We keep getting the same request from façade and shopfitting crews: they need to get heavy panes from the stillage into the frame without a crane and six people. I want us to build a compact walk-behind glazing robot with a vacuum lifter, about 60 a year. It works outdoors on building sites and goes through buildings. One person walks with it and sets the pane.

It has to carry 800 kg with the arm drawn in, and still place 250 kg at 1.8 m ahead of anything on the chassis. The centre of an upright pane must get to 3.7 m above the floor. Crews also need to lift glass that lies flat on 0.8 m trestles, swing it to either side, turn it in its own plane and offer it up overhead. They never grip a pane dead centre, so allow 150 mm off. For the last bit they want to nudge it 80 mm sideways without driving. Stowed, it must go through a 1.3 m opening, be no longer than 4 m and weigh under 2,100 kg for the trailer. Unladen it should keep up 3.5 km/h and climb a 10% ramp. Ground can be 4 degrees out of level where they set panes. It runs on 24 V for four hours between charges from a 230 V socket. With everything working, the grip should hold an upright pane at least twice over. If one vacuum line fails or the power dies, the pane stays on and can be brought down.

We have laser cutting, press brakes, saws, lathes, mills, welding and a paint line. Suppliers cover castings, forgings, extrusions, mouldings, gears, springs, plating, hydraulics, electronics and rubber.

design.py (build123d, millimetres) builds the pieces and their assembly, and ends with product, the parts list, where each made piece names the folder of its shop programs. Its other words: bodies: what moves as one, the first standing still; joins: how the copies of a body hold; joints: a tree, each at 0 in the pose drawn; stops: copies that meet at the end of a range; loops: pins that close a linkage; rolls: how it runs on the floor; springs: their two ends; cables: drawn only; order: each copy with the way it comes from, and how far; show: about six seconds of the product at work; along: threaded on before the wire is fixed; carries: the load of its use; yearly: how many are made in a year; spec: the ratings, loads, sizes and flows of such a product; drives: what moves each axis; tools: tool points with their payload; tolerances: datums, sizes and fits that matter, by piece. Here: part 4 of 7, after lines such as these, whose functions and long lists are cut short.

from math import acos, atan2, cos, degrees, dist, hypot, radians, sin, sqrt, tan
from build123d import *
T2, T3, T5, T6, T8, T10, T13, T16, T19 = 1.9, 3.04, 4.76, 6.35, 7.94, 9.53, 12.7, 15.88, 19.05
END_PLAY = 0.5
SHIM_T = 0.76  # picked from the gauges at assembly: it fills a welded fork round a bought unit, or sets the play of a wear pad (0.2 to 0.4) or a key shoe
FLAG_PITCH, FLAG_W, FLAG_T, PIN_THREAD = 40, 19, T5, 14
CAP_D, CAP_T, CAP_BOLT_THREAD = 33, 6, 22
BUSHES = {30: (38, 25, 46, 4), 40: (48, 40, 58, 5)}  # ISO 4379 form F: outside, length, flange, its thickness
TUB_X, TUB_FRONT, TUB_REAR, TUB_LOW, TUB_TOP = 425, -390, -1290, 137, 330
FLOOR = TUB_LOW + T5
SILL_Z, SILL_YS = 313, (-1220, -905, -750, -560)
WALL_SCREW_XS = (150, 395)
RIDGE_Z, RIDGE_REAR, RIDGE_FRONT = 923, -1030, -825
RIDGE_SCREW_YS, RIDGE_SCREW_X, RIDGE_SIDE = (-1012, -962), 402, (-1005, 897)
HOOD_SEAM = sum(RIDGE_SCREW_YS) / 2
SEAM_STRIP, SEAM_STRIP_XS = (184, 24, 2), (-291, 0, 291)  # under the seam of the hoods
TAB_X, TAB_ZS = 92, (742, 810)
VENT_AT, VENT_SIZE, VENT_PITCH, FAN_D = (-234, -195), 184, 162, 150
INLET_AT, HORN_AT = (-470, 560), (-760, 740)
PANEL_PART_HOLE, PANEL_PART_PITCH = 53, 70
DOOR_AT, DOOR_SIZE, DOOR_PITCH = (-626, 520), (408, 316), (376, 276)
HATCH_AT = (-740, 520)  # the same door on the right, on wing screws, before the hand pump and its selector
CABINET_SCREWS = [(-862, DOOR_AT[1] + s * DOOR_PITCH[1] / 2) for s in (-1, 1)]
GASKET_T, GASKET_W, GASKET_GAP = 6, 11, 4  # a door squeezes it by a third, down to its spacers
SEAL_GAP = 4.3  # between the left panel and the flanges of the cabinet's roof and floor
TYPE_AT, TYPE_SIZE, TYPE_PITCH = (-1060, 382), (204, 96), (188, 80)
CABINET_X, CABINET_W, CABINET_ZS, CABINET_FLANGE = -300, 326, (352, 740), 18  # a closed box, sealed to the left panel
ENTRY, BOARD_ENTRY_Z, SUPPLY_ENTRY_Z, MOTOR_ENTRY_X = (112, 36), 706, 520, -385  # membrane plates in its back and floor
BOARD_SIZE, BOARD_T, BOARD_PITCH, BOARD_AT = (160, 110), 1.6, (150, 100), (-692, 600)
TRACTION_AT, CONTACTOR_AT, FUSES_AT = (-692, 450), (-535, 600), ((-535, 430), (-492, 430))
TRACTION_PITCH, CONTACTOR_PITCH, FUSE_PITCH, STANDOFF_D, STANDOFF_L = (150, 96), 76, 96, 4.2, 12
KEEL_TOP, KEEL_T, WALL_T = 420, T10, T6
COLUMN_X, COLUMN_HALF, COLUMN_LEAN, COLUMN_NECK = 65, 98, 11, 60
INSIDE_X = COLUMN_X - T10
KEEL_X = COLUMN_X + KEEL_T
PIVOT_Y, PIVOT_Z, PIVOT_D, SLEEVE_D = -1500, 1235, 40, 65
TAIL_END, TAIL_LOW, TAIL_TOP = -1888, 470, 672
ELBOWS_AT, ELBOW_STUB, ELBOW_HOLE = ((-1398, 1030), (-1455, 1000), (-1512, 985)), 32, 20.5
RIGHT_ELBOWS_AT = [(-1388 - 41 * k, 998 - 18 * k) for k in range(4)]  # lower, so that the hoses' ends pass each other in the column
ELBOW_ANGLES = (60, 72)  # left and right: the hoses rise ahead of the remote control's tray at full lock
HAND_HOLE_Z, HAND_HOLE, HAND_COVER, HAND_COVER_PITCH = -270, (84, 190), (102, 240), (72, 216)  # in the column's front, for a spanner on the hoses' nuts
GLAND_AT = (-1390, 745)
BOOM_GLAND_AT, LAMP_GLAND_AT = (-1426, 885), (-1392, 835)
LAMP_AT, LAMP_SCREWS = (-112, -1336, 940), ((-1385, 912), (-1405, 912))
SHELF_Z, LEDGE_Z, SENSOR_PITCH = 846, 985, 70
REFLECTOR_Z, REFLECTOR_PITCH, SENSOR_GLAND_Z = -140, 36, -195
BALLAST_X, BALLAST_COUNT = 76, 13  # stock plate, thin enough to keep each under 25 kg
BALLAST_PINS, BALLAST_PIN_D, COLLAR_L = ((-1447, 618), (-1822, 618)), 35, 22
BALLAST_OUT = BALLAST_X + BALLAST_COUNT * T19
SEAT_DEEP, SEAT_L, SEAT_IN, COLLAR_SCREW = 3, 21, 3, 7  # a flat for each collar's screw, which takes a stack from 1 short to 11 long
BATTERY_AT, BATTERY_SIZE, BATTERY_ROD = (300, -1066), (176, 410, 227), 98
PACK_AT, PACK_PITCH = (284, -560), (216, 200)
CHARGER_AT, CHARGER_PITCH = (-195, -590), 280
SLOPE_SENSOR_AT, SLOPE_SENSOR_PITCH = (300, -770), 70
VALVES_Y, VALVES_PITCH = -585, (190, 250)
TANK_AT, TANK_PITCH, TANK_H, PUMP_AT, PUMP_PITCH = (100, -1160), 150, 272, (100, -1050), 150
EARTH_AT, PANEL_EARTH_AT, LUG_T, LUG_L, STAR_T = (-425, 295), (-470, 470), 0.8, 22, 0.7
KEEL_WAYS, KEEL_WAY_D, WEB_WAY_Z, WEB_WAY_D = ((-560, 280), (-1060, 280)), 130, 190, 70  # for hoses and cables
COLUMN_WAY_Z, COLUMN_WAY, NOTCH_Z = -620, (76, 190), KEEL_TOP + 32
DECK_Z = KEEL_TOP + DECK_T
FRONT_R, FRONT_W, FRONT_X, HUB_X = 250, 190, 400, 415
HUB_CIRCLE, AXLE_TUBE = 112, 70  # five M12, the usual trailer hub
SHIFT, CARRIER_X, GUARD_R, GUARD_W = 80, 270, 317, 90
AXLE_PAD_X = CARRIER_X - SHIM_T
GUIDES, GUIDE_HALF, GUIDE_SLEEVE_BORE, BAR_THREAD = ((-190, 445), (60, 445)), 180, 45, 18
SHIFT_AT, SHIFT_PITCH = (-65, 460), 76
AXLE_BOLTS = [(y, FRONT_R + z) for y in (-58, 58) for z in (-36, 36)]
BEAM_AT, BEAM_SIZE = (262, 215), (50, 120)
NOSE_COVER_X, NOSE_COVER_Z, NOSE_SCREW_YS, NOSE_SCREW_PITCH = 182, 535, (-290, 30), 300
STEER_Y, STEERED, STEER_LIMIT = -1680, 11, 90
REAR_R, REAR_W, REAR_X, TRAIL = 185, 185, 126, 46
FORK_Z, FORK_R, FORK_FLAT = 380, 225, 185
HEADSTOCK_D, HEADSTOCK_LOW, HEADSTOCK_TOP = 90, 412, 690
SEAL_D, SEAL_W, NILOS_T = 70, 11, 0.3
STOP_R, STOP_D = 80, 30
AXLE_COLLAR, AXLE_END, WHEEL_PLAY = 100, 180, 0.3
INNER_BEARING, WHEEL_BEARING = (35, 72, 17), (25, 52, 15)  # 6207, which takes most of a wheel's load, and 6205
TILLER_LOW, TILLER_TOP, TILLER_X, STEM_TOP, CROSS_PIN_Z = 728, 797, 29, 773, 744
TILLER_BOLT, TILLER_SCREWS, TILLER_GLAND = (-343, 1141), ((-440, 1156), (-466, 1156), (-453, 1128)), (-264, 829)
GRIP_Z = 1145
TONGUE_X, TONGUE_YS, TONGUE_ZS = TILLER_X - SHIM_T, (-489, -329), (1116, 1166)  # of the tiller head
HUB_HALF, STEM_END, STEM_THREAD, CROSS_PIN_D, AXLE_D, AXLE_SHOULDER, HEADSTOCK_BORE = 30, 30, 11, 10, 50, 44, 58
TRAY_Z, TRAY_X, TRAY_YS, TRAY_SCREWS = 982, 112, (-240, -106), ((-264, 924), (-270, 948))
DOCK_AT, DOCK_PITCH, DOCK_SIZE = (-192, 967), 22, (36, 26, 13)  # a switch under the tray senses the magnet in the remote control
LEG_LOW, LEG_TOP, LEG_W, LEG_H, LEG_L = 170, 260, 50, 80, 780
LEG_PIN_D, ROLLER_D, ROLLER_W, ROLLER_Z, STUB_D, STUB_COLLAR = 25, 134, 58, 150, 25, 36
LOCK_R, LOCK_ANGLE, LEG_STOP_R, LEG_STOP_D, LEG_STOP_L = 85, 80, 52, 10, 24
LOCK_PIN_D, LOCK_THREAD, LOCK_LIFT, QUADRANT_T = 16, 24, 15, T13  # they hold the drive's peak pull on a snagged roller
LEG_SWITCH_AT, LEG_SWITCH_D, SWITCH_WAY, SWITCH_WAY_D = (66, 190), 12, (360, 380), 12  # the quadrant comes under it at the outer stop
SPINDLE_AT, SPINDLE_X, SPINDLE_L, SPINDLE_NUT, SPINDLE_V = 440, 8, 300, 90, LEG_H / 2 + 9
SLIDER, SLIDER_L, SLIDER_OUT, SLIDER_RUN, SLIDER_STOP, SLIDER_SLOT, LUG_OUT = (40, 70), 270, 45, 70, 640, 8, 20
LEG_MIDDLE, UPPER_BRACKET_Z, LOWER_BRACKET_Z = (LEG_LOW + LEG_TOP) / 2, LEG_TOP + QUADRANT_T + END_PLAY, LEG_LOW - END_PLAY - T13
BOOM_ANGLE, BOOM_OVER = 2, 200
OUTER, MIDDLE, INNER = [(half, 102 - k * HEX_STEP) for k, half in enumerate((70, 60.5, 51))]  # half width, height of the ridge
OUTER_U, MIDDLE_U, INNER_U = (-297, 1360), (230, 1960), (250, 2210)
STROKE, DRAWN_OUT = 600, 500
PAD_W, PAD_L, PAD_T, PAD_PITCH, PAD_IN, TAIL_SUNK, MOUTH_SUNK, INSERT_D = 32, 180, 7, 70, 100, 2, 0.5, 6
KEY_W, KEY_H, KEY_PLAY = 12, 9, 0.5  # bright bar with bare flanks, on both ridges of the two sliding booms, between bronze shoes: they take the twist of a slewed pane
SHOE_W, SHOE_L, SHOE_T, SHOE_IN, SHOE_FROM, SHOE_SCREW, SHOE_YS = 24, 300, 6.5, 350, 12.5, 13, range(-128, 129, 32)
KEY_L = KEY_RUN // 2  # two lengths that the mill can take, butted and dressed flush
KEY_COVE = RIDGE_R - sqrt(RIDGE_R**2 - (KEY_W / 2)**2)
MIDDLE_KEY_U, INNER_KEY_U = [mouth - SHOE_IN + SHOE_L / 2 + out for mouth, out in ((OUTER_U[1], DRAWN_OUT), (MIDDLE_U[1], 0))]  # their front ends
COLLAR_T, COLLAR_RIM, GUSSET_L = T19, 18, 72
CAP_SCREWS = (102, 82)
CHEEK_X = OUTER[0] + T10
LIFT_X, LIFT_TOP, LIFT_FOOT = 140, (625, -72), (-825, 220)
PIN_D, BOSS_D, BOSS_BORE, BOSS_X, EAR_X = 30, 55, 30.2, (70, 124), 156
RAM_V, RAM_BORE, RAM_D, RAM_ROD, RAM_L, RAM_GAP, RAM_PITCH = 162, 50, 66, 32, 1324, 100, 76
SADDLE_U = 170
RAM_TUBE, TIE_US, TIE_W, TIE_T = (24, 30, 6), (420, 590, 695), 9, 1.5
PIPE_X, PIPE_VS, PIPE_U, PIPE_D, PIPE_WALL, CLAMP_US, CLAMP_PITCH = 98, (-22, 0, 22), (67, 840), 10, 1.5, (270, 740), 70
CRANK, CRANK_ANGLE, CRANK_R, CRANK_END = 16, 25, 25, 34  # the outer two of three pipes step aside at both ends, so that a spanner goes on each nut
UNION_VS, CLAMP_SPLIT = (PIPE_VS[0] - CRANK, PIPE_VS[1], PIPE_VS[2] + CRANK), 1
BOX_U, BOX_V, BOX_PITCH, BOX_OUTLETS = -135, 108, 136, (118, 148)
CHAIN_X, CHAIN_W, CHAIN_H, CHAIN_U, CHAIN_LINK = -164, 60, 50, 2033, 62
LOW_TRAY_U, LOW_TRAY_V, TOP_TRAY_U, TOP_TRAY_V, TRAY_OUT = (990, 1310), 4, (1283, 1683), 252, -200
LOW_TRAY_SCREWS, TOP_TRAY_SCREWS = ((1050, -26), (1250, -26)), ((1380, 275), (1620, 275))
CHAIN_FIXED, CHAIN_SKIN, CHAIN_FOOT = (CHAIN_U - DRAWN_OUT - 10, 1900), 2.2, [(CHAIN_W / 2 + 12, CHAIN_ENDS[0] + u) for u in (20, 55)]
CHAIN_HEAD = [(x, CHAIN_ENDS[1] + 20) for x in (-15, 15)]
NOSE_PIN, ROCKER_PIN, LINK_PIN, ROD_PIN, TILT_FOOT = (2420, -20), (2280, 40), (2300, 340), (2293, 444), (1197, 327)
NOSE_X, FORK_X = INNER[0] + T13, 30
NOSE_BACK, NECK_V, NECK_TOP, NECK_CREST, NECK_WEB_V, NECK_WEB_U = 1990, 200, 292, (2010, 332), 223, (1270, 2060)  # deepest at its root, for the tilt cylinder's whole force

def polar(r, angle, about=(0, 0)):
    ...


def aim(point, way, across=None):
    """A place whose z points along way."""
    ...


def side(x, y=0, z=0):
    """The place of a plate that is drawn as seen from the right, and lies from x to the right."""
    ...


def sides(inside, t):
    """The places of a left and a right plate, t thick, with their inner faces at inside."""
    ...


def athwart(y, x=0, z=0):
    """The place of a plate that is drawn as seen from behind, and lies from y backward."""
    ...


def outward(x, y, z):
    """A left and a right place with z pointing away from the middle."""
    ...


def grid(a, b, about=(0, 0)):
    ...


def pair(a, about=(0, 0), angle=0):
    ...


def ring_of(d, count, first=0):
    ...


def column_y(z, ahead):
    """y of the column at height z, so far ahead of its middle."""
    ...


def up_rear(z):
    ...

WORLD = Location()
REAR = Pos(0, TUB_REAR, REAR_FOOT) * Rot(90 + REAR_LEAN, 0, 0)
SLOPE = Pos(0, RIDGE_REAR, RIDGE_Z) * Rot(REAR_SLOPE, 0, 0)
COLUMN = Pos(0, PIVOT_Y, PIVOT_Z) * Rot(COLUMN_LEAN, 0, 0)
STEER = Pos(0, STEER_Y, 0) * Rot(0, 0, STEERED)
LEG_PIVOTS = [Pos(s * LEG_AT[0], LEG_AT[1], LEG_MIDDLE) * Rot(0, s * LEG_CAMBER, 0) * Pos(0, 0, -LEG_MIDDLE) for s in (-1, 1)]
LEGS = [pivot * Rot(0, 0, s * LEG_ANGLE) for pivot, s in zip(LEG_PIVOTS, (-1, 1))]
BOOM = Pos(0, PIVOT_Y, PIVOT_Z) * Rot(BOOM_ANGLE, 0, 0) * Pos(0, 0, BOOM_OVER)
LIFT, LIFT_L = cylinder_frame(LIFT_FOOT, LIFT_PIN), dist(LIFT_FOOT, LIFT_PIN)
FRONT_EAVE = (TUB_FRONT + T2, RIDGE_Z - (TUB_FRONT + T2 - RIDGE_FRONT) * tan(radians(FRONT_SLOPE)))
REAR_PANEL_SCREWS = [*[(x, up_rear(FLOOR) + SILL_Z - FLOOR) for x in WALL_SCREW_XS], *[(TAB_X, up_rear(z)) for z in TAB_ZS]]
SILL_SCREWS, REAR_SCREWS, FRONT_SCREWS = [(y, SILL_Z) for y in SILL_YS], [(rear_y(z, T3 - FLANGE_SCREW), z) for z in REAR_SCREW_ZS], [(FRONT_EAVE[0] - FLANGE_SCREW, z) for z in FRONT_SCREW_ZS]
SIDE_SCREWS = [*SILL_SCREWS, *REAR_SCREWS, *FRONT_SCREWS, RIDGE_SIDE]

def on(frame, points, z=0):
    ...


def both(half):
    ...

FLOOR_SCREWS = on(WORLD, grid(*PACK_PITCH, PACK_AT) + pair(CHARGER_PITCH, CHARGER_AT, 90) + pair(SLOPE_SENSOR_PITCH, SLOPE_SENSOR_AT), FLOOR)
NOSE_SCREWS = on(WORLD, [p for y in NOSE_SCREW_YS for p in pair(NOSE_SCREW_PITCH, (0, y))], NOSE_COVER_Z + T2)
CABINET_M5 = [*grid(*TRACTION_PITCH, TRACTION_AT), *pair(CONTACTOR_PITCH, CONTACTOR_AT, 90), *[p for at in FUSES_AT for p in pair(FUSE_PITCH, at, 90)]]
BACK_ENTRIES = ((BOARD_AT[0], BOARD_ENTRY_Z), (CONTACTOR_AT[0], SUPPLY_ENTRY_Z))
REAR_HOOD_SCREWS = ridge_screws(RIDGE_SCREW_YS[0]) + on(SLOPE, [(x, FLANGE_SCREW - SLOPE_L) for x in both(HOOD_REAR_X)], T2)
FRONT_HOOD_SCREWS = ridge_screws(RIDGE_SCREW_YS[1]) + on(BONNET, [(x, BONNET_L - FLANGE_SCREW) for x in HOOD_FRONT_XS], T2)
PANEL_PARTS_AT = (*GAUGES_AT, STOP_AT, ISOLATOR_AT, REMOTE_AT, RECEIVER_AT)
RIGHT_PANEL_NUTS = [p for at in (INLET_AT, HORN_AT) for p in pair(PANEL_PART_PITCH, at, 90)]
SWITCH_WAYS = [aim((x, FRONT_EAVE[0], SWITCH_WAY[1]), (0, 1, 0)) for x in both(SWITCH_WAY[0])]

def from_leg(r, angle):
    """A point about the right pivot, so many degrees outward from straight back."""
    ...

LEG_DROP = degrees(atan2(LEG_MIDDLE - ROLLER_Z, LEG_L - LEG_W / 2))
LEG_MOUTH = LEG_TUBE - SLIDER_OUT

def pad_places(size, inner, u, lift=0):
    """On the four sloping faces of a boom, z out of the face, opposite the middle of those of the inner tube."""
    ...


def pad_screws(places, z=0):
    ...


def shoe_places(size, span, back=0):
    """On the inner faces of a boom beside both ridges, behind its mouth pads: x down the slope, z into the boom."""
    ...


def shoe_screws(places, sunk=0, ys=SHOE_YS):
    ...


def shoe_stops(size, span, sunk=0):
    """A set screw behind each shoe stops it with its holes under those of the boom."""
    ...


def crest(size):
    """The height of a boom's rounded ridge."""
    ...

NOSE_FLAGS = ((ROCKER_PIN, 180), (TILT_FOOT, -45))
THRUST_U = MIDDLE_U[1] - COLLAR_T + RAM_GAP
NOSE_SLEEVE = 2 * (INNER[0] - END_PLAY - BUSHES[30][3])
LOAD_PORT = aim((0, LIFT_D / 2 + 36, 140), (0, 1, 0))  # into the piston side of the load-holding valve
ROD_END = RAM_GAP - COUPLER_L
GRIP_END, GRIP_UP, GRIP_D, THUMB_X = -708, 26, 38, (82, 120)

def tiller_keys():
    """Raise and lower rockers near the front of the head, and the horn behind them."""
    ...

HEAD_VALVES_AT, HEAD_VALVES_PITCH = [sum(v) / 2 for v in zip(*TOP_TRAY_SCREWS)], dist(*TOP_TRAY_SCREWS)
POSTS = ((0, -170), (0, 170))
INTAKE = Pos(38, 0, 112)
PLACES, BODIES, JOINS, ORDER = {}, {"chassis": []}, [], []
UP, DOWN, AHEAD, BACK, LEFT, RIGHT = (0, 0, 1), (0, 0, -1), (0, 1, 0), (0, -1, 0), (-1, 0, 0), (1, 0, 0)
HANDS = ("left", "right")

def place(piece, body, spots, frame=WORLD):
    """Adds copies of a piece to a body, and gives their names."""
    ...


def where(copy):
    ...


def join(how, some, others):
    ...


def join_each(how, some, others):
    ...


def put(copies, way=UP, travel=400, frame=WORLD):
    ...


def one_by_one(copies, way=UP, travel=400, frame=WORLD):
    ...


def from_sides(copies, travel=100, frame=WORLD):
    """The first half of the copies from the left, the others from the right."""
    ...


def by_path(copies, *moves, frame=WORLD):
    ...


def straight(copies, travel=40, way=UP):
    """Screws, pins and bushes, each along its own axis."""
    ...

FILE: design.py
def first(copies):
    return [{"put": list(copies)}]


def group(name, steps):
    return [{"group": name, "steps": steps}]


def screws(size, body, spots, frame=WORLD, travel=None):
    """Places screws, and gives the steps that drive them. Wing screws and the small ones, many of which hold plastics, have a nylon patch in place of thread lock."""
    thread = size.split()[-1].split("x")[0]
    locked = "" if thread == "M3" else " with nylon patch" if thread in ("M4", "M5") or size.startswith("Wing") else " with thread lock"
    return straight(place(size + locked, body, spots, frame), travel or int(size.rsplit("x")[-1]) + 4)


def clinched(d, sheet, spots, depth, body="chassis"):
    """Self-clinching nuts, pressed into a sheet's far face so deep under those places. Gives the steps."""
    nuts = place(f"Clinch nut M{d}", body, [at * Pos(0, 0, -depth) * Rot(180, 0, 0) for at in spots])
    join("press", nuts, sheet)
    return straight(nuts, 6)


def flank(points, k):
    """Places on the left (0) or the right (1) side panel."""
    return [outward(TUB_X + T2, *at)[k] for at in points]


def in_cabinet(at, out=0):
    return aim((CABINET_X - out, *at), LEFT, BACK)


def lowered(steps, aside, drop):
    """The same steps for pieces that first come down beside their place."""
    return [{"put": step["put"], "path": [[v * aside for v in step["from"]], [0, 0, drop]]} for step in steps]


def pinned(pin_piece, body, at):
    """A pin with its flag and two screws; x of the place points to the flag's tail. Gives the steps that fit them."""
    length = {"Pivot pin": 165, "Nose pin": 132, "Link pin": 90, "Leg pin": 138}[pin_piece]
    return straight(place(pin_piece, body, at), length) + straight(place("Pin flag", body, at), 30) + screws("Button screw M8x16", body, on(at, [(0, 0), (FLAG_PITCH, 0)], FLAG_T))


def pin_place(frame, x, at, angle):
    return frame * aim((x, *at), (x, 0, 0), (0, *polar(1, angle)))


def bushed(d, body, sleeve, half, at, frame=WORLD):
    """Two flanged bushes pressed into a sleeve. Gives the steps."""
    bushes = place(f"Bush {d}", body, outward(half, *at), frame)
    join("press", bushes, [sleeve])
    return straight(bushes, 45)


def flipped(at, t):
    """A flat piece's place at the left, turned over, for its place at the right."""
    return at * Pos(0, 0, t) * Rot(0, 180, 0)


# ---------------------------------------------------------------- the chassis weldment (MAG fillet welds)
tub = place("Tub", "chassis", WORLD)
column_sides = [place(f"{hand.title()} column side", "chassis", at)[0] for hand, at in zip(HANDS, sides(INSIDE_X, T10))]
column_front = place("Column front", "chassis", athwart(COLUMN_HALF, z=-COLUMN_NECK), COLUMN)
column_back = place("Column back", "chassis", athwart(T8 - COLUMN_HALF, z=-COLUMN_NECK), COLUMN)
crown = place("Column crown", "chassis", side(-INSIDE_X), COLUMN)
tail_plates = place("Tail bottom", "chassis", Pos(0, STEER_Y, TAIL_LOW)) + place("Tail top", "chassis", Pos(0, STEER_Y, TAIL_TOP - T10))
tail_end = place("Tail end", "chassis", athwart(TAIL_END + T8, z=TAIL_LOW))
tail_eye = place("Lashing eye", "chassis", Pos(0, TAIL_END, 625) * Rot(0, 0, 180))
headstock = place("Headstock", "chassis", Pos(0, STEER_Y, HEADSTOCK_LOW))
steering_stop = place("Steering stop", "chassis", Pos(0, STEER_Y + STOP_R, FORK_Z + 4))
PIVOT_HALF = OUTER[0] - END_PLAY - BUSHES[40][3]
pivot_sleeve = place("Pivot sleeve", "chassis", side(-PIVOT_HALF, PIVOT_Y, PIVOT_Z))
ballast_pins = place("Ballast pin", "chassis", [side(0, *at) for at in BALLAST_PINS])
spacers = place("Ballast spacer", "chassis", [side(x, *at) for x in (-BALLAST_X, COLUMN_X) for at in BALLAST_PINS])
shelf = place("Sensor shelf", "chassis", Pos(0, STEER_Y, SHELF_Z))
gussets = place("Shelf gusset", "chassis", sides(INSIDE_X, T6))
LEDGE = Pos(0, column_y(LEDGE_Z + T6, -COLUMN_HALF), LEDGE_Z)
ledge = place("Ledge", "chassis", LEDGE)
TABS = [REAR * Pos(0, up_rear(z), -T6) for z in TAB_ZS]
tabs = place("Panel tab", "chassis", [flipped(at, T6) for at in TABS] + TABS)
keels = place("Keel", "chassis", sides(COLUMN_X, KEEL_T))
keel_webs = place("Keel web", "chassis", [athwart(y, z=FLOOR) for y in (LIFT_FOOT[0] + T8 / 2, TUB_FRONT)])
guide_sleeves = place("Guide sleeve", "chassis", [side(-GUIDE_HALF, *at) for at in GUIDES])
nose_bars = place("Nose bar", "chassis", [Pos(0, y, NOSE_COVER_Z - T8) for y in NOSE_SCREW_YS])
foot_bosses = place("Lift boss", "chassis", [at * Pos(*LIFT_FOOT) for at in sides(BOSS_X[0], BOSS_X[1] - BOSS_X[0])])
lugs = place("Lift lug", "chassis", [at * Pos(*LIFT_FOOT) for at in sides(EAR_X, T13)])
walls = place("Tub wall", "chassis", [at for wall in (REAR * Pos(0, up_rear(FLOOR), -WALL_T), athwart(TUB_FRONT, z=FLOOR)) for at in (flipped(wall, WALL_T), wall)])
decks = place("Vacuum deck", "chassis", Pos(0, 0, KEEL_TOP)) + place("Valve deck", "chassis", Pos(0, VALVES_Y, KEEL_TOP))
cabinet = place("Cabinet", "chassis", WORLD)
CABINET_ENDS = [Pos(0, DOOR_AT[0], CABINET_ZS[0]) * Rot(180, 0, 0), Pos(0, DOOR_AT[0], CABINET_ZS[1])]
cabinet_ends = place("Cabinet floor", "chassis", CABINET_ENDS[0]) + place("Cabinet roof", "chassis", CABINET_ENDS[1])
BATTERIES = [Pos(x, BATTERY_AT[1], FLOOR) for x in both(BATTERY_AT[0])]
battery_frames = place("Battery frame", "chassis", BATTERIES)
leg_places = lambda z: [flipped(LEG_PIVOTS[0] * Pos(0, 0, z), T13), LEG_PIVOTS[1] * Pos(0, 0, z)]
lower_brackets = place("Lower leg bracket", "chassis", leg_places(LOWER_BRACKET_Z))
upper_brackets = place("Upper leg bracket", "chassis", leg_places(UPPER_BRACKET_Z))
leg_eyes = place("Lashing eye", "chassis", [pivot * athwart(46, z=UPPER_BRACKET_Z + T13) for pivot in LEG_PIVOTS])
DOUBLER_X = TUB_X - T5 - T13
doublers = place("Leg doubler", "chassis", sides(DOUBLER_X, T13))

join("weld", column_front + column_back + crown + tail_plates + tail_end + pivot_sleeve + ballast_pins, column_sides)
join("weld", headstock, tail_plates)
join("weld", steering_stop, tail_plates[:1])
join("weld", tail_eye, tail_end)
join("weld", shelf + ledge, column_back)
join("weld", gussets, shelf)
for k in (0, 1):
    join("weld", spacers[2 * k:2 * k + 2] + tabs[2 * k:2 * k + 2] + [gussets[k], keels[k]], [column_sides[k]])
    join("weld", [foot_bosses[k], *walls[k::2]], [keels[k]])
join("weld", keel_webs + guide_sleeves + nose_bars + decks, keels)
# The battery frames are welded round the outside only, so that no bead stands under a battery
join("weld", keels + walls + lugs + battery_frames + cabinet + lower_brackets + upper_brackets + doublers, tub)
join_each("weld", doublers, walls[2:])
join("weld", cabinet_ends, cabinet)
join_each("weld", leg_eyes, upper_brackets)

ORDER += first(column_sides[:1]) + one_by_one(column_front + column_back + crown + tail_plates + tail_end + column_sides[1:], RIGHT, 150)
ORDER += put(headstock, DOWN, 260) + put(steering_stop, DOWN, 100) + put(tail_eye, BACK, 50) + put(pivot_sleeve, RIGHT, 140) + put(ballast_pins, RIGHT, 700) + from_sides(spacers, 300)
ORDER += put(shelf + ledge, BACK, 300) + from_sides(gussets) + from_sides(tabs)
ORDER += put(keels[:1], LEFT, 400) + put(keel_webs, RIGHT, 200) + put(keels[1:], RIGHT, 400) + put(guide_sleeves, RIGHT, 400) + from_sides(foot_bosses)
ORDER += group("tub", first(tub) + clinched(6, tub, flank(SILL_SCREWS, 0) + flank(SILL_SCREWS, 1), T2 + T5) + clinched(6, tub, FLOOR_SCREWS, T5)) + put(["@tub"], DOWN, 250)
standoffs = place("Standoff", "chassis", on(in_cabinet(BOARD_AT, -T2), grid(*BOARD_PITCH)))
join("press", standoffs, cabinet)
steps = first(cabinet) + clinched(6, cabinet, flank(grid(*DOOR_PITCH, DOOR_AT), 0), 2 * T2) + clinched(5, cabinet, flank(CABINET_SCREWS, 0), 2 * T2)
steps += clinched(5, cabinet, [in_cabinet(at) for at in CABINET_M5], T2) + straight(standoffs, 20, DOWN)
ORDER += group("cabinet", steps + straight(cabinet_ends))
ORDER += put(lugs + walls[2:], UP, 450) + put(walls[:2], UP, 100, REAR) + put(doublers + battery_frames, UP, 250) + put(["@cabinet"], UP, 600) + put(decks + nose_bars, UP, 200) + from_sides(lower_brackets) + from_sides(upper_brackets) + put(leg_eyes, UP, 80)
ORDER += bushed(40, "chassis", pivot_sleeve[0], PIVOT_HALF, (PIVOT_Y, PIVOT_Z))
for sleeve, at in zip(guide_sleeves, GUIDES):
    ORDER += bushed(40, "chassis", sleeve, GUIDE_HALF, at)

# ---------------------------------------------------------------- side shift and front axle
SHIFT_RAM = side(KEEL_X, *SHIFT_AT)
shift_barrel, shift_rod = place("Shift cylinder barrel", "chassis", SHIFT_RAM), place("Shift cylinder rod", "carrier", SHIFT_RAM)
carrier_plates = place("Carrier plate", "carrier", sides(CARRIER_X, T13))
beam = place("Carrier beam", "carrier", side(-CARRIER_X, *BEAM_AT))
mudguards = place("Mudguard", "carrier", [at * Pos(0, FRONT_R) for at in sides(CARRIER_X, GUARD_W)])
guide_bars = place("Guide bar", "carrier", [side(0.2 - CARRIER_X - T13, *at) for at in GUIDES])
BAR_ENDS = [end for at in GUIDES for end in outward(CARRIER_X + T13, *at)]
transaxle = place("Transaxle", "carrier", Pos(0, 0, FRONT_R))
HUBS = outward(HUB_X, 0, FRONT_R)
hubs = [place("Transaxle hub", f"{hand} wheel", at)[0] for hand, at in zip(HANDS, HUBS)]
join("weld", beam, carrier_plates)
join_each("weld", mudguards, carrier_plates)

ORDER += put(shift_barrel + shift_rod, RIGHT, 260) + screws("Cap screw M8x20", "chassis", on(SHIFT_RAM, pair(SHIFT_PITCH), 12))
ORDER += group("carrier", first(beam) + from_sides(carrier_plates) + put(mudguards)) + put(["@carrier"], AHEAD, 700)
ORDER += put(guide_bars, LEFT, 600) + straight(place("Bar cap", "carrier", BAR_ENDS)) + screws("Hex bolt M8x20", "carrier", [at * Pos(0, 0, T5) for at in BAR_ENDS])
ORDER += screws("Hex bolt M12x30", "carrier", side(CARRIER_X + T13, *SHIFT_AT))
ORDER += put(transaxle + hubs, DOWN, 300) + put(place("Axle shim", "carrier", sides(AXLE_PAD_X, SHIM_T)), DOWN, 150)
ORDER += screws("Hex bolt M12x30", "carrier", [end for at in AXLE_BOLTS for end in outward(CARRIER_X + T13, *at)])
front_tyres = []
for hand, at in zip(HANDS, outward(FRONT_X, 0, FRONT_R)):
    front_tyres += place("Front tyre", f"{hand} wheel", at)
    ORDER += straight(place("Front rim", f"{hand} wheel", at) + front_tyres[-1:], 250)
    ORDER += screws("Hex bolt M12x20", f"{hand} wheel", on(at, ring_of(HUB_CIRCLE, 5), HUB_X - FRONT_X + 6))

# ---------------------------------------------------------------- steering
fork_plate, fork_web = place("Fork plate", "fork", Pos(0, 0, FORK_Z), STEER), place("Fork web", "fork", side(-T19 / 2), STEER)
rear_axle, stem = place("Rear axle", "fork", side(0, -TRAIL, REAR_R), STEER), place("Stem", "fork", STEER)
RACES = [Pos(0, 0, HEADSTOCK_LOW + SEAL_W), Pos(0, 0, HEADSTOCK_TOP) * Rot(180, 0, 0)]
cones = place("Lower steering bearing cone", "fork", RACES[0], STEER) + place("Steering bearing cone", "fork", RACES[1], STEER)
cups = place("Lower steering bearing cup", "chassis", RACES[0], STEER) + place("Steering bearing cup", "chassis", RACES[1], STEER)
stem_seal = place("Stem seal", "chassis", Pos(0, 0, HEADSTOCK_LOW), STEER)
nilos_ring, stem_nut = place("Bearing shield", "fork", Pos(0, 0, HEADSTOCK_TOP), STEER), place("Stem lock nut", "fork", Pos(0, 0, HEADSTOCK_TOP + NILOS_T), STEER)
tiller_hub, tiller_sides = place("Tiller hub", "fork", STEER), place("Tiller side", "fork", sides(TILLER_X, T6), STEER)
tiller_strips = place("Tiller spine", "fork", STEER) + place("Tiller front", "fork", STEER)
cross_pin = place("Cross pin", "fork", athwart(HUB_HALF, z=CROSS_PIN_Z), STEER)
tiller_head = place("Tiller head", "fork", STEER) + place("Belly switch", "fork", STEER) + place("Tiller key", "fork", tiller_keys()[:2], STEER) + place("Horn key", "fork", tiller_keys()[2:], STEER)
tiller_head += place("Thumb switch", "fork", [at * Pos(GRIP_END, GRIP_Z + GRIP_UP) for at in sides(THUMB_X[0], THUMB_X[1] - THUMB_X[0])], STEER)
tray, tray_feet = place("Remote tray", "fork", STEER), place("Left tray foot", "fork", STEER) + place("Right tray foot", "fork", STEER)
SENSOR = Pos(0, STEER_Y, SHELF_Z + T6)
steering_sensor = place("Steering sensor", "chassis", SENSOR) + place("Sensor coupling", "fork", SENSOR)
level = place("Bubble level", "chassis", Pos(0, -45, T6), LEDGE)
join("weld", fork_web + stem, fork_plate)
join("weld", rear_axle, fork_web)
join("weld", tiller_hub + tiller_strips, tiller_sides)
join("weld", tray_feet, tray)
join("press", cups + stem_seal, headstock)
join("press", cones[:1] + cross_pin, stem)
join("glue", level, ledge)

ORDER += put([cones[0], cups[0]], DOWN, 60) + put(stem_seal, DOWN, 40) + by_path([cones[1], cups[1]], (0, 0, 40), (0, -300, 0))
ORDER += group("fork", first(fork_web) + put(rear_axle, RIGHT, 200, STEER) + put(fork_plate) + put(stem)) + put(["@fork"], DOWN, 420)
ORDER += by_path(nilos_ring, (0, 0, 90), (0, -300, 0)) + by_path(stem_nut, (0, 0, 90), (0, -300, 0))
ORDER += group("tiller", first(tiller_sides[:1]) + one_by_one(tiller_hub + tiller_strips + tiller_sides[1:], RIGHT, 100, STEER)) + by_path(["@tiller"], (0, 0, 47), (0, -300, 0), frame=STEER)
ORDER += put(cross_pin, AHEAD, 62, STEER) + put(steering_sensor, UP, 110) + screws("Button screw M5x12", "chassis", on(SENSOR, pair(SENSOR_PITCH), 5)) + put(level, UP, 30)
ORDER += put(place("Tiller shim", "fork", sides(TONGUE_X, SHIM_T), STEER), BACK, 160, STEER)
ORDER += put(tiller_head, BACK, 160, STEER) + screws("Hex bolt M12x20", "fork", outward(TILLER_X + T6, *TILLER_BOLT), STEER)
ORDER += screws("Button screw M8x16", "fork", [end for at in TILLER_SCREWS for end in outward(TILLER_X + T6, *at)], STEER)
DOCK = STEER * side(TILLER_X + T6, *DOCK_AT)
steps = first(tray) + put(tray_feet, DOWN, 100) + put(place("Dock switch", "fork", DOCK), DOWN, 100) + screws("Button screw M4x8", "fork", on(DOCK, pair(DOCK_PITCH), T2))
ORDER += group("remote holder", steps) + put(["@remote holder"], UP, 300)
ORDER += screws("Button screw M6x8", "fork", [end for at in TRAY_SCREWS for end in outward(TILLER_X + T6 + T2, *at)], STEER)
remote = place("Remote control", "fork", Pos(0, sum(TRAY_YS) / 2, TRAY_Z + T2), STEER)
join("rests", remote, tray)
ORDER += straight(place("Cable gland", "fork", outward(TILLER_X + T6, *TILLER_GLAND), STEER))
rear_tyres = []
for hand, at in zip(HANDS, outward(0, -TRAIL, REAR_R)):
    at, body = STEER * at, f"{hand} rear wheel"
    rim = place("Rear rim", body, Pos(0, 0, REAR_X), at)
    rear_tyres += place("Rear tyre", body, Pos(0, 0, REAR_X), at)
    inboard, outboard = [place(f"{name} inner ring", "fork", Pos(0, 0, z), at) + place(f"{name} outer ring", body, Pos(0, 0, z), at)
                         for name, z in (("Inboard bearing", AXLE_COLLAR), ("Wheel bearing", AXLE_END - WHEEL_BEARING[2]))]
    join("press", [inboard[1], outboard[1]], rim)
    ORDER += group(body, first(rim + rear_tyres[-1:]) + straight(outboard, 70) + straight(inboard, 70, DOWN)) + put([f"@{body}"], UP, 200, at)
    cap = at * Pos(0, 0, AXLE_END + WHEEL_PLAY)
    ORDER += straight(place("Axle cap", "fork", cap), 60) + screws("Hex bolt M10x25", "fork", Pos(0, 0, CAP_T), cap)

# ---------------------------------------------------------------- what the covers hide
def fitted(piece, at, screw, points, height, travel=500, body="chassis"):
    """A bought unit on its feet. Gives the steps."""
    return straight(place(piece, body, at), travel) + screws(screw, body, on(at, points, height))


def lined(piece, plate, spots):
    """Grommets or seals stuck on to a plate. Gives the steps."""
    grommets = place(piece, "chassis", spots)
    join("glue", grommets, plate)
    return straight(grommets, 20)


def earthed(at):
    """A toothed washer on bare metal, and a lug over it. Gives the steps."""
    return straight(place("Earth lock washer", "chassis", at), 15) + straight(place("Earth lug", "chassis", at * Pos(0, 0, STAR_T)), 15)


for k in (0, 1):
    ORDER += lined("Keel grommet", [keels[k]], [outward(KEEL_X, *at)[k] for at in KEEL_WAYS])
ORDER += lined("Web grommet", keel_webs[1:], aim((0, TUB_FRONT, FLOOR + WEB_WAY_Z), AHEAD))
BOARD_ENTRY, SUPPLY_ENTRY, MOTOR_ENTRY = *[in_cabinet(at) for at in BACK_ENTRIES], aim((MOTOR_ENTRY_X, TRACTION_AT[0], CABINET_ZS[0]), UP, BACK)
ORDER += lined("Board lead entry", cabinet, BOARD_ENTRY) + lined("Supply lead entry", cabinet, SUPPLY_ENTRY) + lined("Motor lead entry", cabinet_ends[:1], MOTOR_ENTRY)
for end, at in zip(cabinet_ends, CABINET_ENDS):
    ORDER += lined("Cabinet seal", [end], at * aim((SEAL_GAP - TUB_X, 0, CABINET_FLANGE - GASKET_W / 2 - 1), LEFT, BACK))
ORDER += lined("Column grommet", column_front, COLUMN * aim((0, COLUMN_HALF, COLUMN_WAY_Z - COLUMN_NECK), AHEAD, LEFT))
EARTHS = [aim((DOUBLER_X, *EARTH_AT), LEFT, BACK), aim((TUB_X, *PANEL_EARTH_AT), LEFT, BACK)]
ORDER += earthed(EARTHS[0]) + screws("Hex bolt M6x12", "chassis", EARTHS[0] * Pos(0, 0, STAR_T + LUG_T))
ORDER += straight(place("Power pack", "chassis", Pos(*PACK_AT, FLOOR)), 600) + screws("Hex bolt M6x12", "chassis", on(Pos(*PACK_AT, FLOOR), grid(*PACK_PITCH), 3), travel=600)
ORDER += fitted("Charger", Pos(*CHARGER_AT, FLOOR), "Button screw M6x12", pair(CHARGER_PITCH, angle=90), 3, 600)
ORDER += fitted("Slope sensor", Pos(*SLOPE_SENSOR_AT, FLOOR), "Button screw M6x12", pair(SLOPE_SENSOR_PITCH), 4, 600)
ORDER += fitted("Valve block", Pos(0, VALVES_Y, DECK_Z), "Button screw M8x16", grid(*VALVES_PITCH), 6)
for s in (-1, 1):
    ORDER += fitted("Vacuum tank", Pos(s * TANK_AT[0], TANK_AT[1], DECK_Z), "Button screw M6x12", pair(TANK_PITCH), 4)
    ORDER += fitted("Vacuum pump", Pos(s * PUMP_AT[0], PUMP_AT[1], DECK_Z), "Button screw M6x12", pair(PUMP_PITCH), 5)
    ORDER += straight(place("Vacuum valve", "chassis", Pos(s * TANK_AT[0], TANK_AT[1], DECK_Z + TANK_H)) + place("Water trap", "chassis", Pos(s * PUMP_AT[0], PUMP_AT[1], DECK_Z) * INTAKE))
ORDER += fitted("Control board", in_cabinet(BOARD_AT, STANDOFF_L - T2), "Cap screw M3x8", grid(*BOARD_PITCH), BOARD_T, 150)
ORDER += fitted("Traction controller", in_cabinet(TRACTION_AT), "Button screw M5x12", grid(*TRACTION_PITCH), 6, 150)
ORDER += fitted("Contactor", in_cabinet(CONTACTOR_AT), "Button screw M5x8", pair(CONTACTOR_PITCH, angle=90), 3, 150)
for at in FUSES_AT:
    ORDER += fitted("Control fuse", in_cabinet(at), "Button screw M5x16", pair(FUSE_PITCH, angle=90), 8, 150)

lift_barrels, lift_rods = [], []
for hand, s in zip(HANDS, (-1, 1)):
    at = Pos(s * LIFT_X, 0, 0) * LIFT
    lift_barrels += place("Lift cylinder barrel", f"{hand} lift barrel", at)
    lift_rods += place("Lift cylinder rod", f"{hand} lift rod", at)
    ORDER += put([lift_barrels[-1], lift_rods[-1], *place("Lift rod end", f"{hand} lift rod", Pos(0, 0, LIFT_L), at)], UP, 600)
    ORDER += lowered(pinned("Link pin", "chassis", pin_place(WORLD, s * (EAR_X + T13), LIFT_FOOT, 0)), 100, 1000)
    ORDER += straight(place("Load sensor", f"{hand} lift barrel", LOAD_PORT, at), 15)
for at in BATTERIES:
    ORDER += put(place("Battery", "chassis", at), UP, 700) + straight(place("Battery rod", "chassis", on(at, pair(2 * BATTERY_ROD), 250)), 300)
    ORDER += put(place("Battery clamp", "chassis", Pos(0, 0, BATTERY_SIZE[2]), at)) + straight(place("Lock nut M8", "chassis", on(at, pair(2 * BATTERY_ROD), BATTERY_SIZE[2] + T6)))
PLUS_POST = BATTERIES[1] * Pos(*POSTS[1], BATTERY_SIZE[2] + 16)
ORDER += straight(place("Terminal fuses", "chassis", PLUS_POST))
join("clamp", ["Terminal fuses-1"], ["Battery-2"])

# ---------------------------------------------------------------- covers
for k, hand in enumerate(HANDS):
    panel = place(f"{hand.title()} rear panel", "chassis", REAR)
    ORDER += group(f"{hand} rear panel", first(panel) + clinched(6, panel, flank(REAR_SCREWS, k) + [REAR_HOOD_SCREWS[2 + k]], T2 + T3))
ORDER += from_sides([f"@{hand} rear panel" for hand in HANDS], 400)
ORDER += screws("Button screw M6x12", "chassis", on(REAR, [(s * x, y) for s in (-1, 1) for x, y in REAR_PANEL_SCREWS], T3))
panel = place("Front panel", "chassis", WORLD)

ORDER += group("front panel", first(panel) + clinched(6, panel, flank(FRONT_SCREWS, 0) + flank(FRONT_SCREWS, 1) + FRONT_HOOD_SCREWS[2:], 2 * T2)
               + put(place("Notch grommet", "chassis", Pos(0, FRONT_EAVE[0], NOTCH_Z)), DOWN, 15) + lined("Lead grommet", panel, SWITCH_WAYS))
join("glue", ["Notch grommet-1"], panel)
ORDER += put(["@front panel"], UP, 500) + screws("Button screw M6x12", "chassis", [aim((s * x, FRONT_EAVE[0], SILL_Z), AHEAD) for s in (-1, 1) for x in WALL_SCREW_XS])
ORDER += put(place("Nose cover", "chassis", WORLD)) + screws("Button screw M6x12", "chassis", NOSE_SCREWS)
rear_hood, front_hood = place("Rear hood", "chassis", WORLD), place("Front hood", "chassis", WORLD)
trims = [copy for end in ("Front", "Rear") for copy in place(f"{end} slot trim", "chassis", [Pos(-2 * LIFT_X, 0, 0), WORLD])]
join("glue", trims[:2], front_hood)
join("glue", trims[2:], rear_hood)
VENT = SLOPE * Pos(*VENT_AT)
steps = first(rear_hood) + clinched(4, rear_hood, on(SLOPE, [p for at in PANEL_PARTS_AT for p in pair(PANEL_PART_PITCH, at, 90)]), 0)
for k, (hand, s) in enumerate(zip(HANDS, (-1, 1))):
    bracket = place("Ridge bracket", "chassis", Pos(s * TUB_X, HOOD_SEAM, RIDGE_Z) * Rot(0, 0, 90 - 90 * s))
    steps += group(f"{hand} ridge bracket", first(bracket) + clinched(6, bracket, [REAR_HOOD_SCREWS[k], FRONT_HOOD_SCREWS[k], *flank([RIDGE_SIDE], k)], T2 + T3)) + put([f"@{hand} ridge bracket"], DOWN, 60)
steps += screws("Button screw M6x12", "chassis", REAR_HOOD_SCREWS[:2]) + straight(place("Fan", "chassis", VENT), 60, DOWN)
steps += straight(place("Vent grille", "chassis", Pos(0, 0, T2), VENT)) + straight(place("Vent frame", "chassis", Pos(0, 0, 2 * T2), VENT))
steps += screws("Button screw M5x16", "chassis", on(VENT, grid(VENT_PITCH, VENT_PITCH), 3 * T2))
steps += lined("Seam strip", rear_hood, [aim((x, HOOD_SEAM, RIDGE_Z), DOWN, RIGHT) for x in SEAM_STRIP_XS])
for piece, at in zip(("Charge gauge", "Vacuum gauge", "Vacuum gauge", "Stop button", "Isolator", "Remote socket", "Remote receiver"), PANEL_PARTS_AT):
    steps += fitted(piece, SLOPE * Pos(*at, T2), "Button screw M4x8", pair(PANEL_PART_PITCH, angle=90), 3, 60)
ORDER += group("rear hood", steps) + put(["@rear hood"], UP, 700) + screws("Button screw M6x12", "chassis", REAR_HOOD_SCREWS[2:])
ORDER += put(front_hood, UP, 700) + screws("Button screw M6x12", "chassis", FRONT_HOOD_SCREWS) + put(trims, UP, 700)
for k, (hand, x, nuts) in enumerate(zip(HANDS, (-TUB_X - T2, TUB_X), (grid(*TYPE_PITCH, TYPE_AT), RIGHT_PANEL_NUTS))):
    panel = place(f"{hand.title()} panel", "chassis", side(x))
    steps = first(panel) + clinched(4, panel, flank(nuts, k), T2)
    if hand == "right":
        steps += clinched(6, panel, flank(grid(*DOOR_PITCH, HATCH_AT), k), T2)
        stud = place("Earth stud", "chassis", EARTHS[1] * Pos(0, 0, -T2))
        join("press", stud, panel)
        steps += straight(stud, 15, DOWN) + earthed(EARTHS[1]) + straight(place("Earth nut", "chassis", EARTHS[1] * Pos(0, 0, STAR_T + LUG_T)), 15)
    ORDER += group(f"{hand} panel", steps)
ORDER += lowered(from_sides([f"@{hand} panel" for hand in HANDS]), 12, 700)
ORDER += screws("Button screw M6x12", "chassis", [end for at in SIDE_SCREWS for end in outward(TUB_X + T2, *at)])
ORDER += screws("Button screw M5x8", "chassis", flank(CABINET_SCREWS, 0))
for k, (hand, at, screw) in enumerate(zip(HANDS, (DOOR_AT, HATCH_AT), ("Button screw M6x16", "Wing screw M6x16"))):
    door = outward(TUB_X + T2, *at)[k]
    gasket = place("Door gasket", "chassis", door)
    join("glue", gasket, [f"{hand.title()} panel-1"])
    ORDER += straight(gasket + place("Door spacer", "chassis", on(door, grid(*DOOR_PITCH)))) + fitted("Door", door * Pos(0, 0, GASKET_GAP), screw, grid(*DOOR_PITCH), T3, 60)
ORDER += fitted("Type plate", outward(TUB_X + T2, *TYPE_AT)[0], "Button screw M4x8", grid(*TYPE_PITCH), T2, 40)
for piece, at in (("Mains inlet", INLET_AT), ("Horn", HORN_AT)):
    ORDER += fitted(piece, outward(TUB_X + T2, *at)[1], "Button screw M4x8", pair(PANEL_PART_PITCH, angle=90), 3, 60)
ORDER += put(place("Lamp bracket", "chassis", WORLD), LEFT, 100) + screws("Button screw M5x12", "chassis", [outward(COLUMN_X + T5, *at)[0] for at in LAMP_SCREWS])
lamp = place("Lamp base", "chassis", Pos(LAMP_AT)) + [place(f"{colour} lamp", "chassis", Pos(0, 0, 56 + 36 * k), Pos(LAMP_AT))[0] for k, colour in enumerate(("Green", "Amber", "Red"))]
ORDER += put(lamp + place("Lamp top", "chassis", Pos(0, 0, 164), Pos(LAMP_AT)), UP, 40) + straight(place("Lamp nut", "chassis", Pos(0, 0, -T5) * Rot(180, 0, 0), Pos(LAMP_AT)), 20)
ORDER += fitted("Reflector", COLUMN * athwart(-COLUMN_HALF, z=REFLECTOR_Z), "Button screw M5x12", pair(REFLECTOR_PITCH), 6, 30)
ORDER += straight(place("Small gland", "chassis", [COLUMN * athwart(-COLUMN_HALF, z=SENSOR_GLAND_Z), outward(COLUMN_X, *LAMP_GLAND_AT)[0]]), 20)
ELBOWS = [aim((s * COLUMN_X, *at), (s, 0, 0), (0, *polar(s, 90 - angle))) for s, spots, angle in zip((-1, 1), (ELBOWS_AT, RIGHT_ELBOWS_AT), ELBOW_ANGLES) for at in spots]
ORDER += straight(place("Hose elbow", "chassis", ELBOWS), ELBOW_STUB + 4) + straight(place("Cable gland", "chassis", [outward(COLUMN_X, *at)[k] for k, at in enumerate((GLAND_AT, BOOM_GLAND_AT))]), 20)
for nut in place("Bulkhead nut", "chassis", [at * Pos(0, 0, -T10) * Rot(180, 0, 0) for at in ELBOWS])[::-1]:
    ORDER += by_path([nut], (-0.7 * where(nut).position.X, 0, 0), (0, 200, 0), frame=COLUMN)
ORDER += fitted("Column cover", COLUMN * aim((0, COLUMN_HALF, HAND_HOLE_Z), AHEAD, LEFT), "Button screw M6x8", grid(*HAND_COVER_PITCH), T2, 40)

# ---------------------------------------------------------------- ballast and stabilisers
for k, s in enumerate((-1, 1)):
    ORDER += one_by_one(place("Ballast plate", "chassis", [sides(BALLAST_X + n * T19, T19)[k] for n in range(BALLAST_COUNT)]), (s, 0, 0), 400)
    collars = [aim((s * BALLAST_OUT, *at), (s, 0, 0), (0, s, 0)) for at in BALLAST_PINS]
    ORDER += straight(place("Ballast collar", "chassis", collars)) + screws("Set screw M8x12", "chassis", [at * aim((0, BALLAST_PIN_D / 2 - SEAT_DEEP + 12, COLLAR_SCREW), AHEAD) for at in collars])

quadrants, leg_stops, plungers, sliders, slider_stops = [], [], [], [], []
LEG_TUBES = [leg * Pos(0, -LEG_W / 2, LEG_MIDDLE) * Rot(90 + LEG_DROP, 0, 0) for leg in LEGS]
for k, (hand, s, leg, along) in enumerate(zip(HANDS, (-1, 1), LEGS, LEG_TUBES)):
    body, foot, tip = f"{hand} stabiliser", f"{hand} slider", leg * athwart(-LEG_L - T8, z=ROLLER_Z)
    hub, tube = place("Leg hub", body, leg), place("Leg tube", body, along)
    quadrants += place("Leg quadrant", body, (flipped(Pos(0, 0, LEG_TOP), QUADRANT_T), Pos(0, 0, LEG_TOP))[k], leg)
    sliders += place("Leg slider", foot, along)
    end, stub = place("Leg end", foot, Pos(0, 0, -T8), tip), place("Roller stub", foot, tip)
    lug = place("Spindle lug", foot, (WORLD, flipped(WORLD, T10))[k], along * Pos(0, 0, LEG_MOUTH + LUG_OUT))
    on_tube = along * Pos(-s * SPINDLE_X, SPINDLE_V, 0)
    nut, spindle = place("Spindle nut", body, Pos(0, 0, SPINDLE_AT), on_tube), place("Leg spindle", f"{hand} spindle", Pos(0, 0, LEG_MOUTH + LUG_OUT + T10 + 0.1), on_tube)
    collar = place("Lock nut M12", f"{hand} spindle", Pos(0, 0, LEG_MOUTH + LUG_OUT - 0.1) * Rot(180, 0, 0), on_tube)
    join("weld", tube + quadrants[-1:], hub)
    join("weld", nut, tube)
    join("weld", sliders[-1:] + stub, end)
    join("weld", lug, sliders[-1:])
    top = LEG_PIVOTS[k] * Pos(0, 0, UPPER_BRACKET_Z + T13)
    beside = lambda r, angle: (s * from_leg(r, angle)[0], from_leg(r, angle)[1])
    leg_stops += place("Leg stop pin", "chassis", Pos(*beside(LEG_STOP_R, LOCK_ANGLE), -LEG_STOP_L), top)
    join("press", leg_stops[-1:], [upper_brackets[k]])
    lock = top * Pos(*beside(LOCK_R, LOCK_ANGLE))
    plungers += place("Lock plunger pin", f"{hand} lock", lock)
    slider_stops += place("Button screw M6x8 with thread lock", body, athwart(-LEG_H / 2, z=SLIDER_STOP), along)
    steps = first(end) + straight(stub) + put(sliders[-1:], AHEAD, 60, leg) + put(lug, UP, 40, leg) + straight(spindle, SPINDLE_L + 10) + straight(collar, SPINDLE_L)
    steps += straight(place("Roller", f"{hand} roller", Pos(0, 0, 8.5), tip), 70)
    steps += straight(place("Axle cap", foot, Pos(0, 0, 9 + ROLLER_W), tip)) + screws("Cap screw M10x25", foot, Pos(0, 0, 9 + ROLLER_W + CAP_T), tip)
    ORDER += group(body, first(tube) + put(hub, AHEAD, 60, leg) + put(quadrants[-1:] + nut, UP, 40, leg) + group(foot, steps) + put([f"@{foot}"], UP, SLIDER_L + 10, along) + straight(slider_stops[-1:], 12))
    ORDER += put([f"@{body}"], (s, 0, 0), 200, top) + straight(leg_stops[-1:]) + pinned("Leg pin", "chassis", top * aim((0, 0, 0), UP, (*beside(1, -20), 0)))
    ORDER += straight(place("Lock plunger body", "chassis", lock) + plungers[-1:]) + straight(place("Leg switch", "chassis", Pos(*beside(*LEG_SWITCH_AT)), top))

# ---------------------------------------------------------------- the three booms
HALVES = [WORLD, Rot(0, 180, 0)]
outer = place("Outer boom half", "boom", HALVES, BOOM)
tail_frame, outer_collar = place("Tail frame", "boom", athwart(OUTER_U[0]), BOOM), place("Outer collar", "boom", athwart(OUTER_U[1]), BOOM)
cheeks = place("Cheek", "boom", sides(OUTER[0], T10), BOOM)
top_bosses = place("Lift boss", "boom", [at * Pos(*LIFT_TOP) for at in sides(BOSS_X[0], BOSS_X[1] - BOSS_X[0])], BOOM)
bridges = place("Ear bracket", "boom", [at for u in (LIFT_TOP[0], LIFT_TOP[0] + T19) for at in (flipped(athwart(u), T19), athwart(u))], BOOM)
ears = place("Lift ear", "boom", [at * Pos(*LIFT_TOP) for at in sides(EAR_X, T13)], BOOM)
on_roof = place("Ram saddle", "boom", athwart(SADDLE_U), BOOM) + place("Box stand", "boom", Pos(0, BOX_U, 0), BOOM)
clamp_pads = place("Clamp pad", "boom", [at * Pos(CLAMP_US[1], 0) for at in sides(OUTER[0], T10)], BOOM)
tray_pads = place("Tray pad", "boom", on(side(-CHEEK_X), LOW_TRAY_SCREWS), BOOM)
middle, middle_collar = place("Middle boom half", "middle boom", HALVES, BOOM), place("Middle collar", "middle boom", athwart(MIDDLE_U[1]), BOOM)
collar_gusset = place("Collar gusset", "middle boom", side(-T13 / 2, MIDDLE_U[1] - COLLAR_T), BOOM)
fork_gussets = place("Fork gusset", "middle boom", [at * Pos(MIDDLE_U[1] - COLLAR_T, 0) for at in sides(MIDDLE[0], T10)], BOOM)
chain_rest = place("Chain rest", "middle boom", Pos(CHAIN_X, 0, 0), BOOM)
inner = place("Inner boom half", "inner boom", HALVES, BOOM)
middle_keys, inner_keys = [place("Boom key", body, [half * athwart(front - back, z=crest(size) - KEY_COVE + KEY_H / 2) for half in HALVES for back in (0, KEY_L)], BOOM)
                           for body, size, front in (("middle boom", MIDDLE, MIDDLE_KEY_U), ("inner boom", INNER, INNER_KEY_U))]
nose_plates = place("Nose plate", "inner boom", sides(INNER[0], T13), BOOM)
nose_bosses = place("Nose boss", "inner boom", outward(INNER[0], *NOSE_PIN), BOOM)
nose_bushes = place("Bush 40", "inner boom", [at * Rot(180, 0, 0) for at in outward(INNER[0], *NOSE_PIN)], BOOM)
nose_webs = place("Neck web", "inner boom", Pos(0, sum(NECK_WEB_U) / 2, NECK_WEB_V), BOOM) + place("Thrust plate", "inner boom", athwart(THRUST_U + COLLAR_T, z=-RAM_V), BOOM)
for halves in (outer, middle, inner):
    join("weld", halves[:1], halves[1:])
join("weld", tail_frame + outer_collar + cheeks + clamp_pads, outer)
join("weld", bridges + on_roof, outer[:1])
join("weld", tray_pads, outer[1:])
join_each("weld", ears + ears, bridges)
join_each("weld", top_bosses, cheeks)
join("weld", middle_collar, middle)
join_each("weld", middle_keys + inner_keys, [half for half in middle + inner for _ in range(2)])  # clamped straight and plug-welded from inside, before the halves are joined, so that no bead stands beside a key
join("weld", collar_gusset, middle_collar + middle[:1])
join("weld", fork_gussets, middle_collar + middle)
join("weld", chain_rest, middle_collar)
join("weld", inner + nose_webs, nose_plates)  # nose plates and cheeks are welded on a jig with bars through their pin holes
join_each("weld", nose_bosses, nose_plates)
join_each("press", nose_bushes, nose_bosses)


def tail_pads(body, size, span):
    pads = pad_places(size, size, span[0] + PAD_IN)
    steps = straight(place("Pad shim", body, pads, BOOM)) + straight(place("Tail wear pad", body, [at * Pos(0, 0, SHIM_T) for at in pads], BOOM))
    return steps + screws("Countersunk screw M6x12", body, pad_screws(pads, SHIM_T + PAD_T - TAIL_SUNK), BOOM)


def mouth_pads(body, size, inside, span):
    """The key shoes go in first, each on its shim and up to its stop, then the pads."""
    shoes, pads = shoe_places(size, span), pad_places(size, inside, span[1] - PAD_IN)
    through_mouth = lambda name, k, deep: by_path([name], (0, deep + 110, 0), (0, 0, 400 if k < 2 else -400), frame=BOOM)
    steps = screws("Set screw M6x12", body, shoe_stops(size, span, MOUTH_SUNK), BOOM)
    for k, name in enumerate(place("Key shoe", body, [at * Pos(0, 0, SHIM_T) for at in shoes], BOOM)):
        steps += group(name.lower(), first([name]) + straight(place("Shoe shim", body, shoes[k], BOOM), 10, DOWN)) + through_mouth(f"@{name.lower()}", k, SHOE_IN + SHOE_L / 2)
    steps += screws("Countersunk screw M6x12", body, shoe_screws(shoes, MOUTH_SUNK), BOOM)
    for k, name in enumerate(place("Mouth wear pad", body, [at * Pos(0, 0, -T6 - SHIM_T - PAD_T) for at in pads], BOOM)):
        inserts = place("Pad insert", body, pad_screws([where(name)], PAD_T))
        join("press", inserts, [name])  # set in hot
        steps += group(name.lower(), first([name]) + straight(inserts, 10) + straight(place("Pad shim", body, where(name) * Pos(0, 0, PAD_T)), 10))
        steps += through_mouth(f"@{name.lower()}", k, PAD_IN + PAD_L / 2)
    return steps + screws("Countersunk screw M5x12", body, pad_screws(pads, -MOUTH_SUNK), BOOM)


def keyed_halves(name, halves, keys):
    """Each half with its keys, then one on the other. Gives the steps."""
    return first(halves[1:]) + one_by_one(keys[2:], DOWN, 30, BOOM) + group(name, first(halves[:1]) + one_by_one(keys[:2], UP, 30, BOOM)) + put([f"@{name}"], UP, 150, BOOM)


def telescope_ram(case_body, rod_body, mouth, v, out):
    """Gives the barrel, the rod, and the steps that fit them."""
    at = BOOM * aim((0, mouth - COLLAR_T, v), AHEAD, (-v, 0, 0))
    case, ram = place("Telescope cylinder barrel", case_body, at), place("Telescope cylinder rod", rod_body, Pos(0, 0, out), at)
    name, coupler = f"{rod_body} cylinder", place("Rod coupler", rod_body, Pos(0, 0, out + ROD_END), at)
    steps = group(name, first(case + ram) + straight(coupler)) + by_path([f"@{name}"], (0, 0, -3), (0, 200, 0), frame=at)
    steps += screws("Hex bolt M12x35", case_body, on(at, pair(RAM_PITCH), COLLAR_T))
    return case, ram, steps + screws("Hex bolt M20x40", rod_body, Pos(0, 0, out + RAM_GAP + COLLAR_T), at)


steps = first(outer[1:]) + put(outer[:1], UP, 150, BOOM) + put(tail_frame, BACK, 50, BOOM) + put(outer_collar, AHEAD, 50, BOOM) + from_sides(cheeks) + from_sides(top_bosses)
steps += one_by_one(bridges, UP, 200, BOOM) + from_sides(ears) + from_sides(clamp_pads) + put(tray_pads, LEFT, 100)
steps += group("box stand", first(on_roof[1:]) + clinched(5, on_roof[1:], on(BOOM, pair(BOX_PITCH, (0, BOX_U), 90), BOX_V), T3, "boom")) + one_by_one([on_roof[0], "@box stand"], UP, 200, BOOM)
steps += group("middle boom", keyed_halves("middle top", middle, middle_keys) + put(middle_collar, AHEAD, 50, BOOM) + from_sides(fork_gussets)
               + put(collar_gusset + chain_rest, UP, 100, BOOM) + tail_pads("middle boom", MIDDLE, MIDDLE_U))
steps += put(["@middle boom"], AHEAD, 1150, BOOM) + mouth_pads("boom", OUTER, MIDDLE, OUTER_U)
top_barrel, top_rod, more = telescope_ram("boom", "middle boom", OUTER_U[1], RAM_V, DRAWN_OUT)
steps += more + group("inner boom", keyed_halves("inner top", inner, inner_keys) + put(nose_plates[:1], LEFT, 100) + put(nose_webs, RIGHT, 150) + put(nose_plates[1:], RIGHT, 100)
                      + from_sides(nose_bosses, 50) + straight(nose_bushes, 42) + tail_pads("inner boom", INNER, INNER_U))
steps += put(["@inner boom"], AHEAD, 1800, BOOM) + mouth_pads("middle boom", MIDDLE, INNER, MIDDLE_U)
low_barrel, low_rod, more = telescope_ram("middle boom", "inner boom", MIDDLE_U[1], -RAM_V, 0)
steps += more + fitted("Boom cap", BOOM * athwart(OUTER_U[0] - T8), "Button screw M8x12", grid(*CAP_SCREWS), T3, 50, "boom")
ties = place("Cable tie", "boom", [aim((0, u, RAM_V), AHEAD, LEFT) for u in TIE_US], BOOM)
join("tie", ties, top_barrel)
steps += [{"put": ties, "in_place": "tied"}]
steps += fitted("Junction box", BOOM * Pos(0, BOX_U, BOX_V), "Button screw M5x8", pair(BOX_PITCH, angle=90), 3, 150, "boom")
CLAMPS = [BOOM * at for u in CLAMP_US for at in outward(CHEEK_X, u, 0)]
clamps, clamp_caps = place("Pipe clamp", "boom", CLAMPS), place("Pipe clamp cap", "boom", CLAMPS)
steps += straight(clamps, 30)
PIPES, unions = [*[(-PIPE_X, v, end) for v, end in zip(PIPE_VS, UNION_VS)][::-1], (PIPE_X, PIPE_VS[0], PIPE_VS[0])], []
for x, v, end in PIPES:
    pipe = place("Oil pipe" if end == v else "Cranked oil pipe", "boom", aim((x, PIPE_U[0], v), AHEAD, DOWN if v < 0 else UP), BOOM)
    fittings = place("Pipe tee" if v > 0 else "Pipe union", "boom", athwart(PIPE_U[0], x, end), BOOM) + place("Pipe union", "boom", aim((x, PIPE_U[1], end), AHEAD, LEFT), BOOM)
    join("clamp", pipe, (clamps + clamp_caps)[x > 0::2])
    join("crimp", fittings, pipe)  # cutting rings
    steps += by_path(pipe, (7 * x / PIPE_X, 0, 0), *[(0, 0, -CRANK)] * (v > 0), (0, -840, 0), frame=BOOM)
    unions += fittings
steps += straight(clamp_caps, 30) + screws("Cap screw M6x40", "boom", [at for clamp in CLAMPS for at in on(clamp, pair(CLAMP_PITCH, angle=90), 32)]) + straight(unions, 20)
steps += fitted("Head valve block", BOOM * outward(NOSE_X, *HEAD_VALVES_AT)[1], "Button screw M6x16", pair(HEAD_VALVES_PITCH), 4, 100, "inner boom")
steps += put(place("Chain tray", "boom", BOOM), LEFT, 100) + screws("Button screw M6x12", "boom", [outward(CHEEK_X + T3, *at)[0] for at in LOW_TRAY_SCREWS], BOOM)
steps += put(place("Chain guide", "inner boom", BOOM), LEFT, 100) + screws("Button screw M6x12", "inner boom", [outward(NOSE_X + T3, *at)[0] for at in TOP_TRAY_SCREWS], BOOM)
chain = place("Cable chain fixed run", "boom", Pos(CHAIN_X, 0, 0), BOOM) + place("Cable chain moving run", "inner boom", Pos(CHAIN_X, 0, 0), BOOM)
steps += put(chain, AHEAD, 700, BOOM) + screws("Button screw M5x8", "inner boom", on(BOOM * Pos(CHAIN_X, 0, 0), CHAIN_HEAD, TOP_TRAY_V + T3))
steps += screws("Button screw M5x8", "boom", [at * Rot(180, 0, 0) for at in on(BOOM * Pos(CHAIN_X, 0, 0), CHAIN_FOOT, LOW_TRAY_V - T3)])
ORDER += group("booms", steps) + put(["@booms"], UP, 500) + pinned("Pivot pin", "boom", pin_place(BOOM, -CHEEK_X, (0, -BOOM_OVER), 90))
for x in both(EAR_X + T13):
    ORDER += pinned("Link pin", "boom", pin_place(BOOM, x, LIFT_TOP, 90))

# ---------------------------------------------------------------- tilt linkage, slew and rotator
rocker_plates, rocker_sleeve = place("Rocker plate", "rocker", sides(FORK_X, T13), BOOM), place("Nose sleeve", "rocker", side(-NOSE_SLEEVE / 2, *ROCKER_PIN), BOOM)
join("weld", rocker_plates, rocker_sleeve)
ORDER += group("rocker", first(rocker_sleeve) + from_sides(rocker_plates, 40) + bushed(30, "rocker", rocker_sleeve[0], NOSE_SLEEVE / 2, ROCKER_PIN, BOOM))
ORDER += put(["@rocker"], UP, 250, BOOM) + pinned("Nose pin", "inner boom", pin_place(BOOM, -NOSE_X, *NOSE_FLAGS[0]))
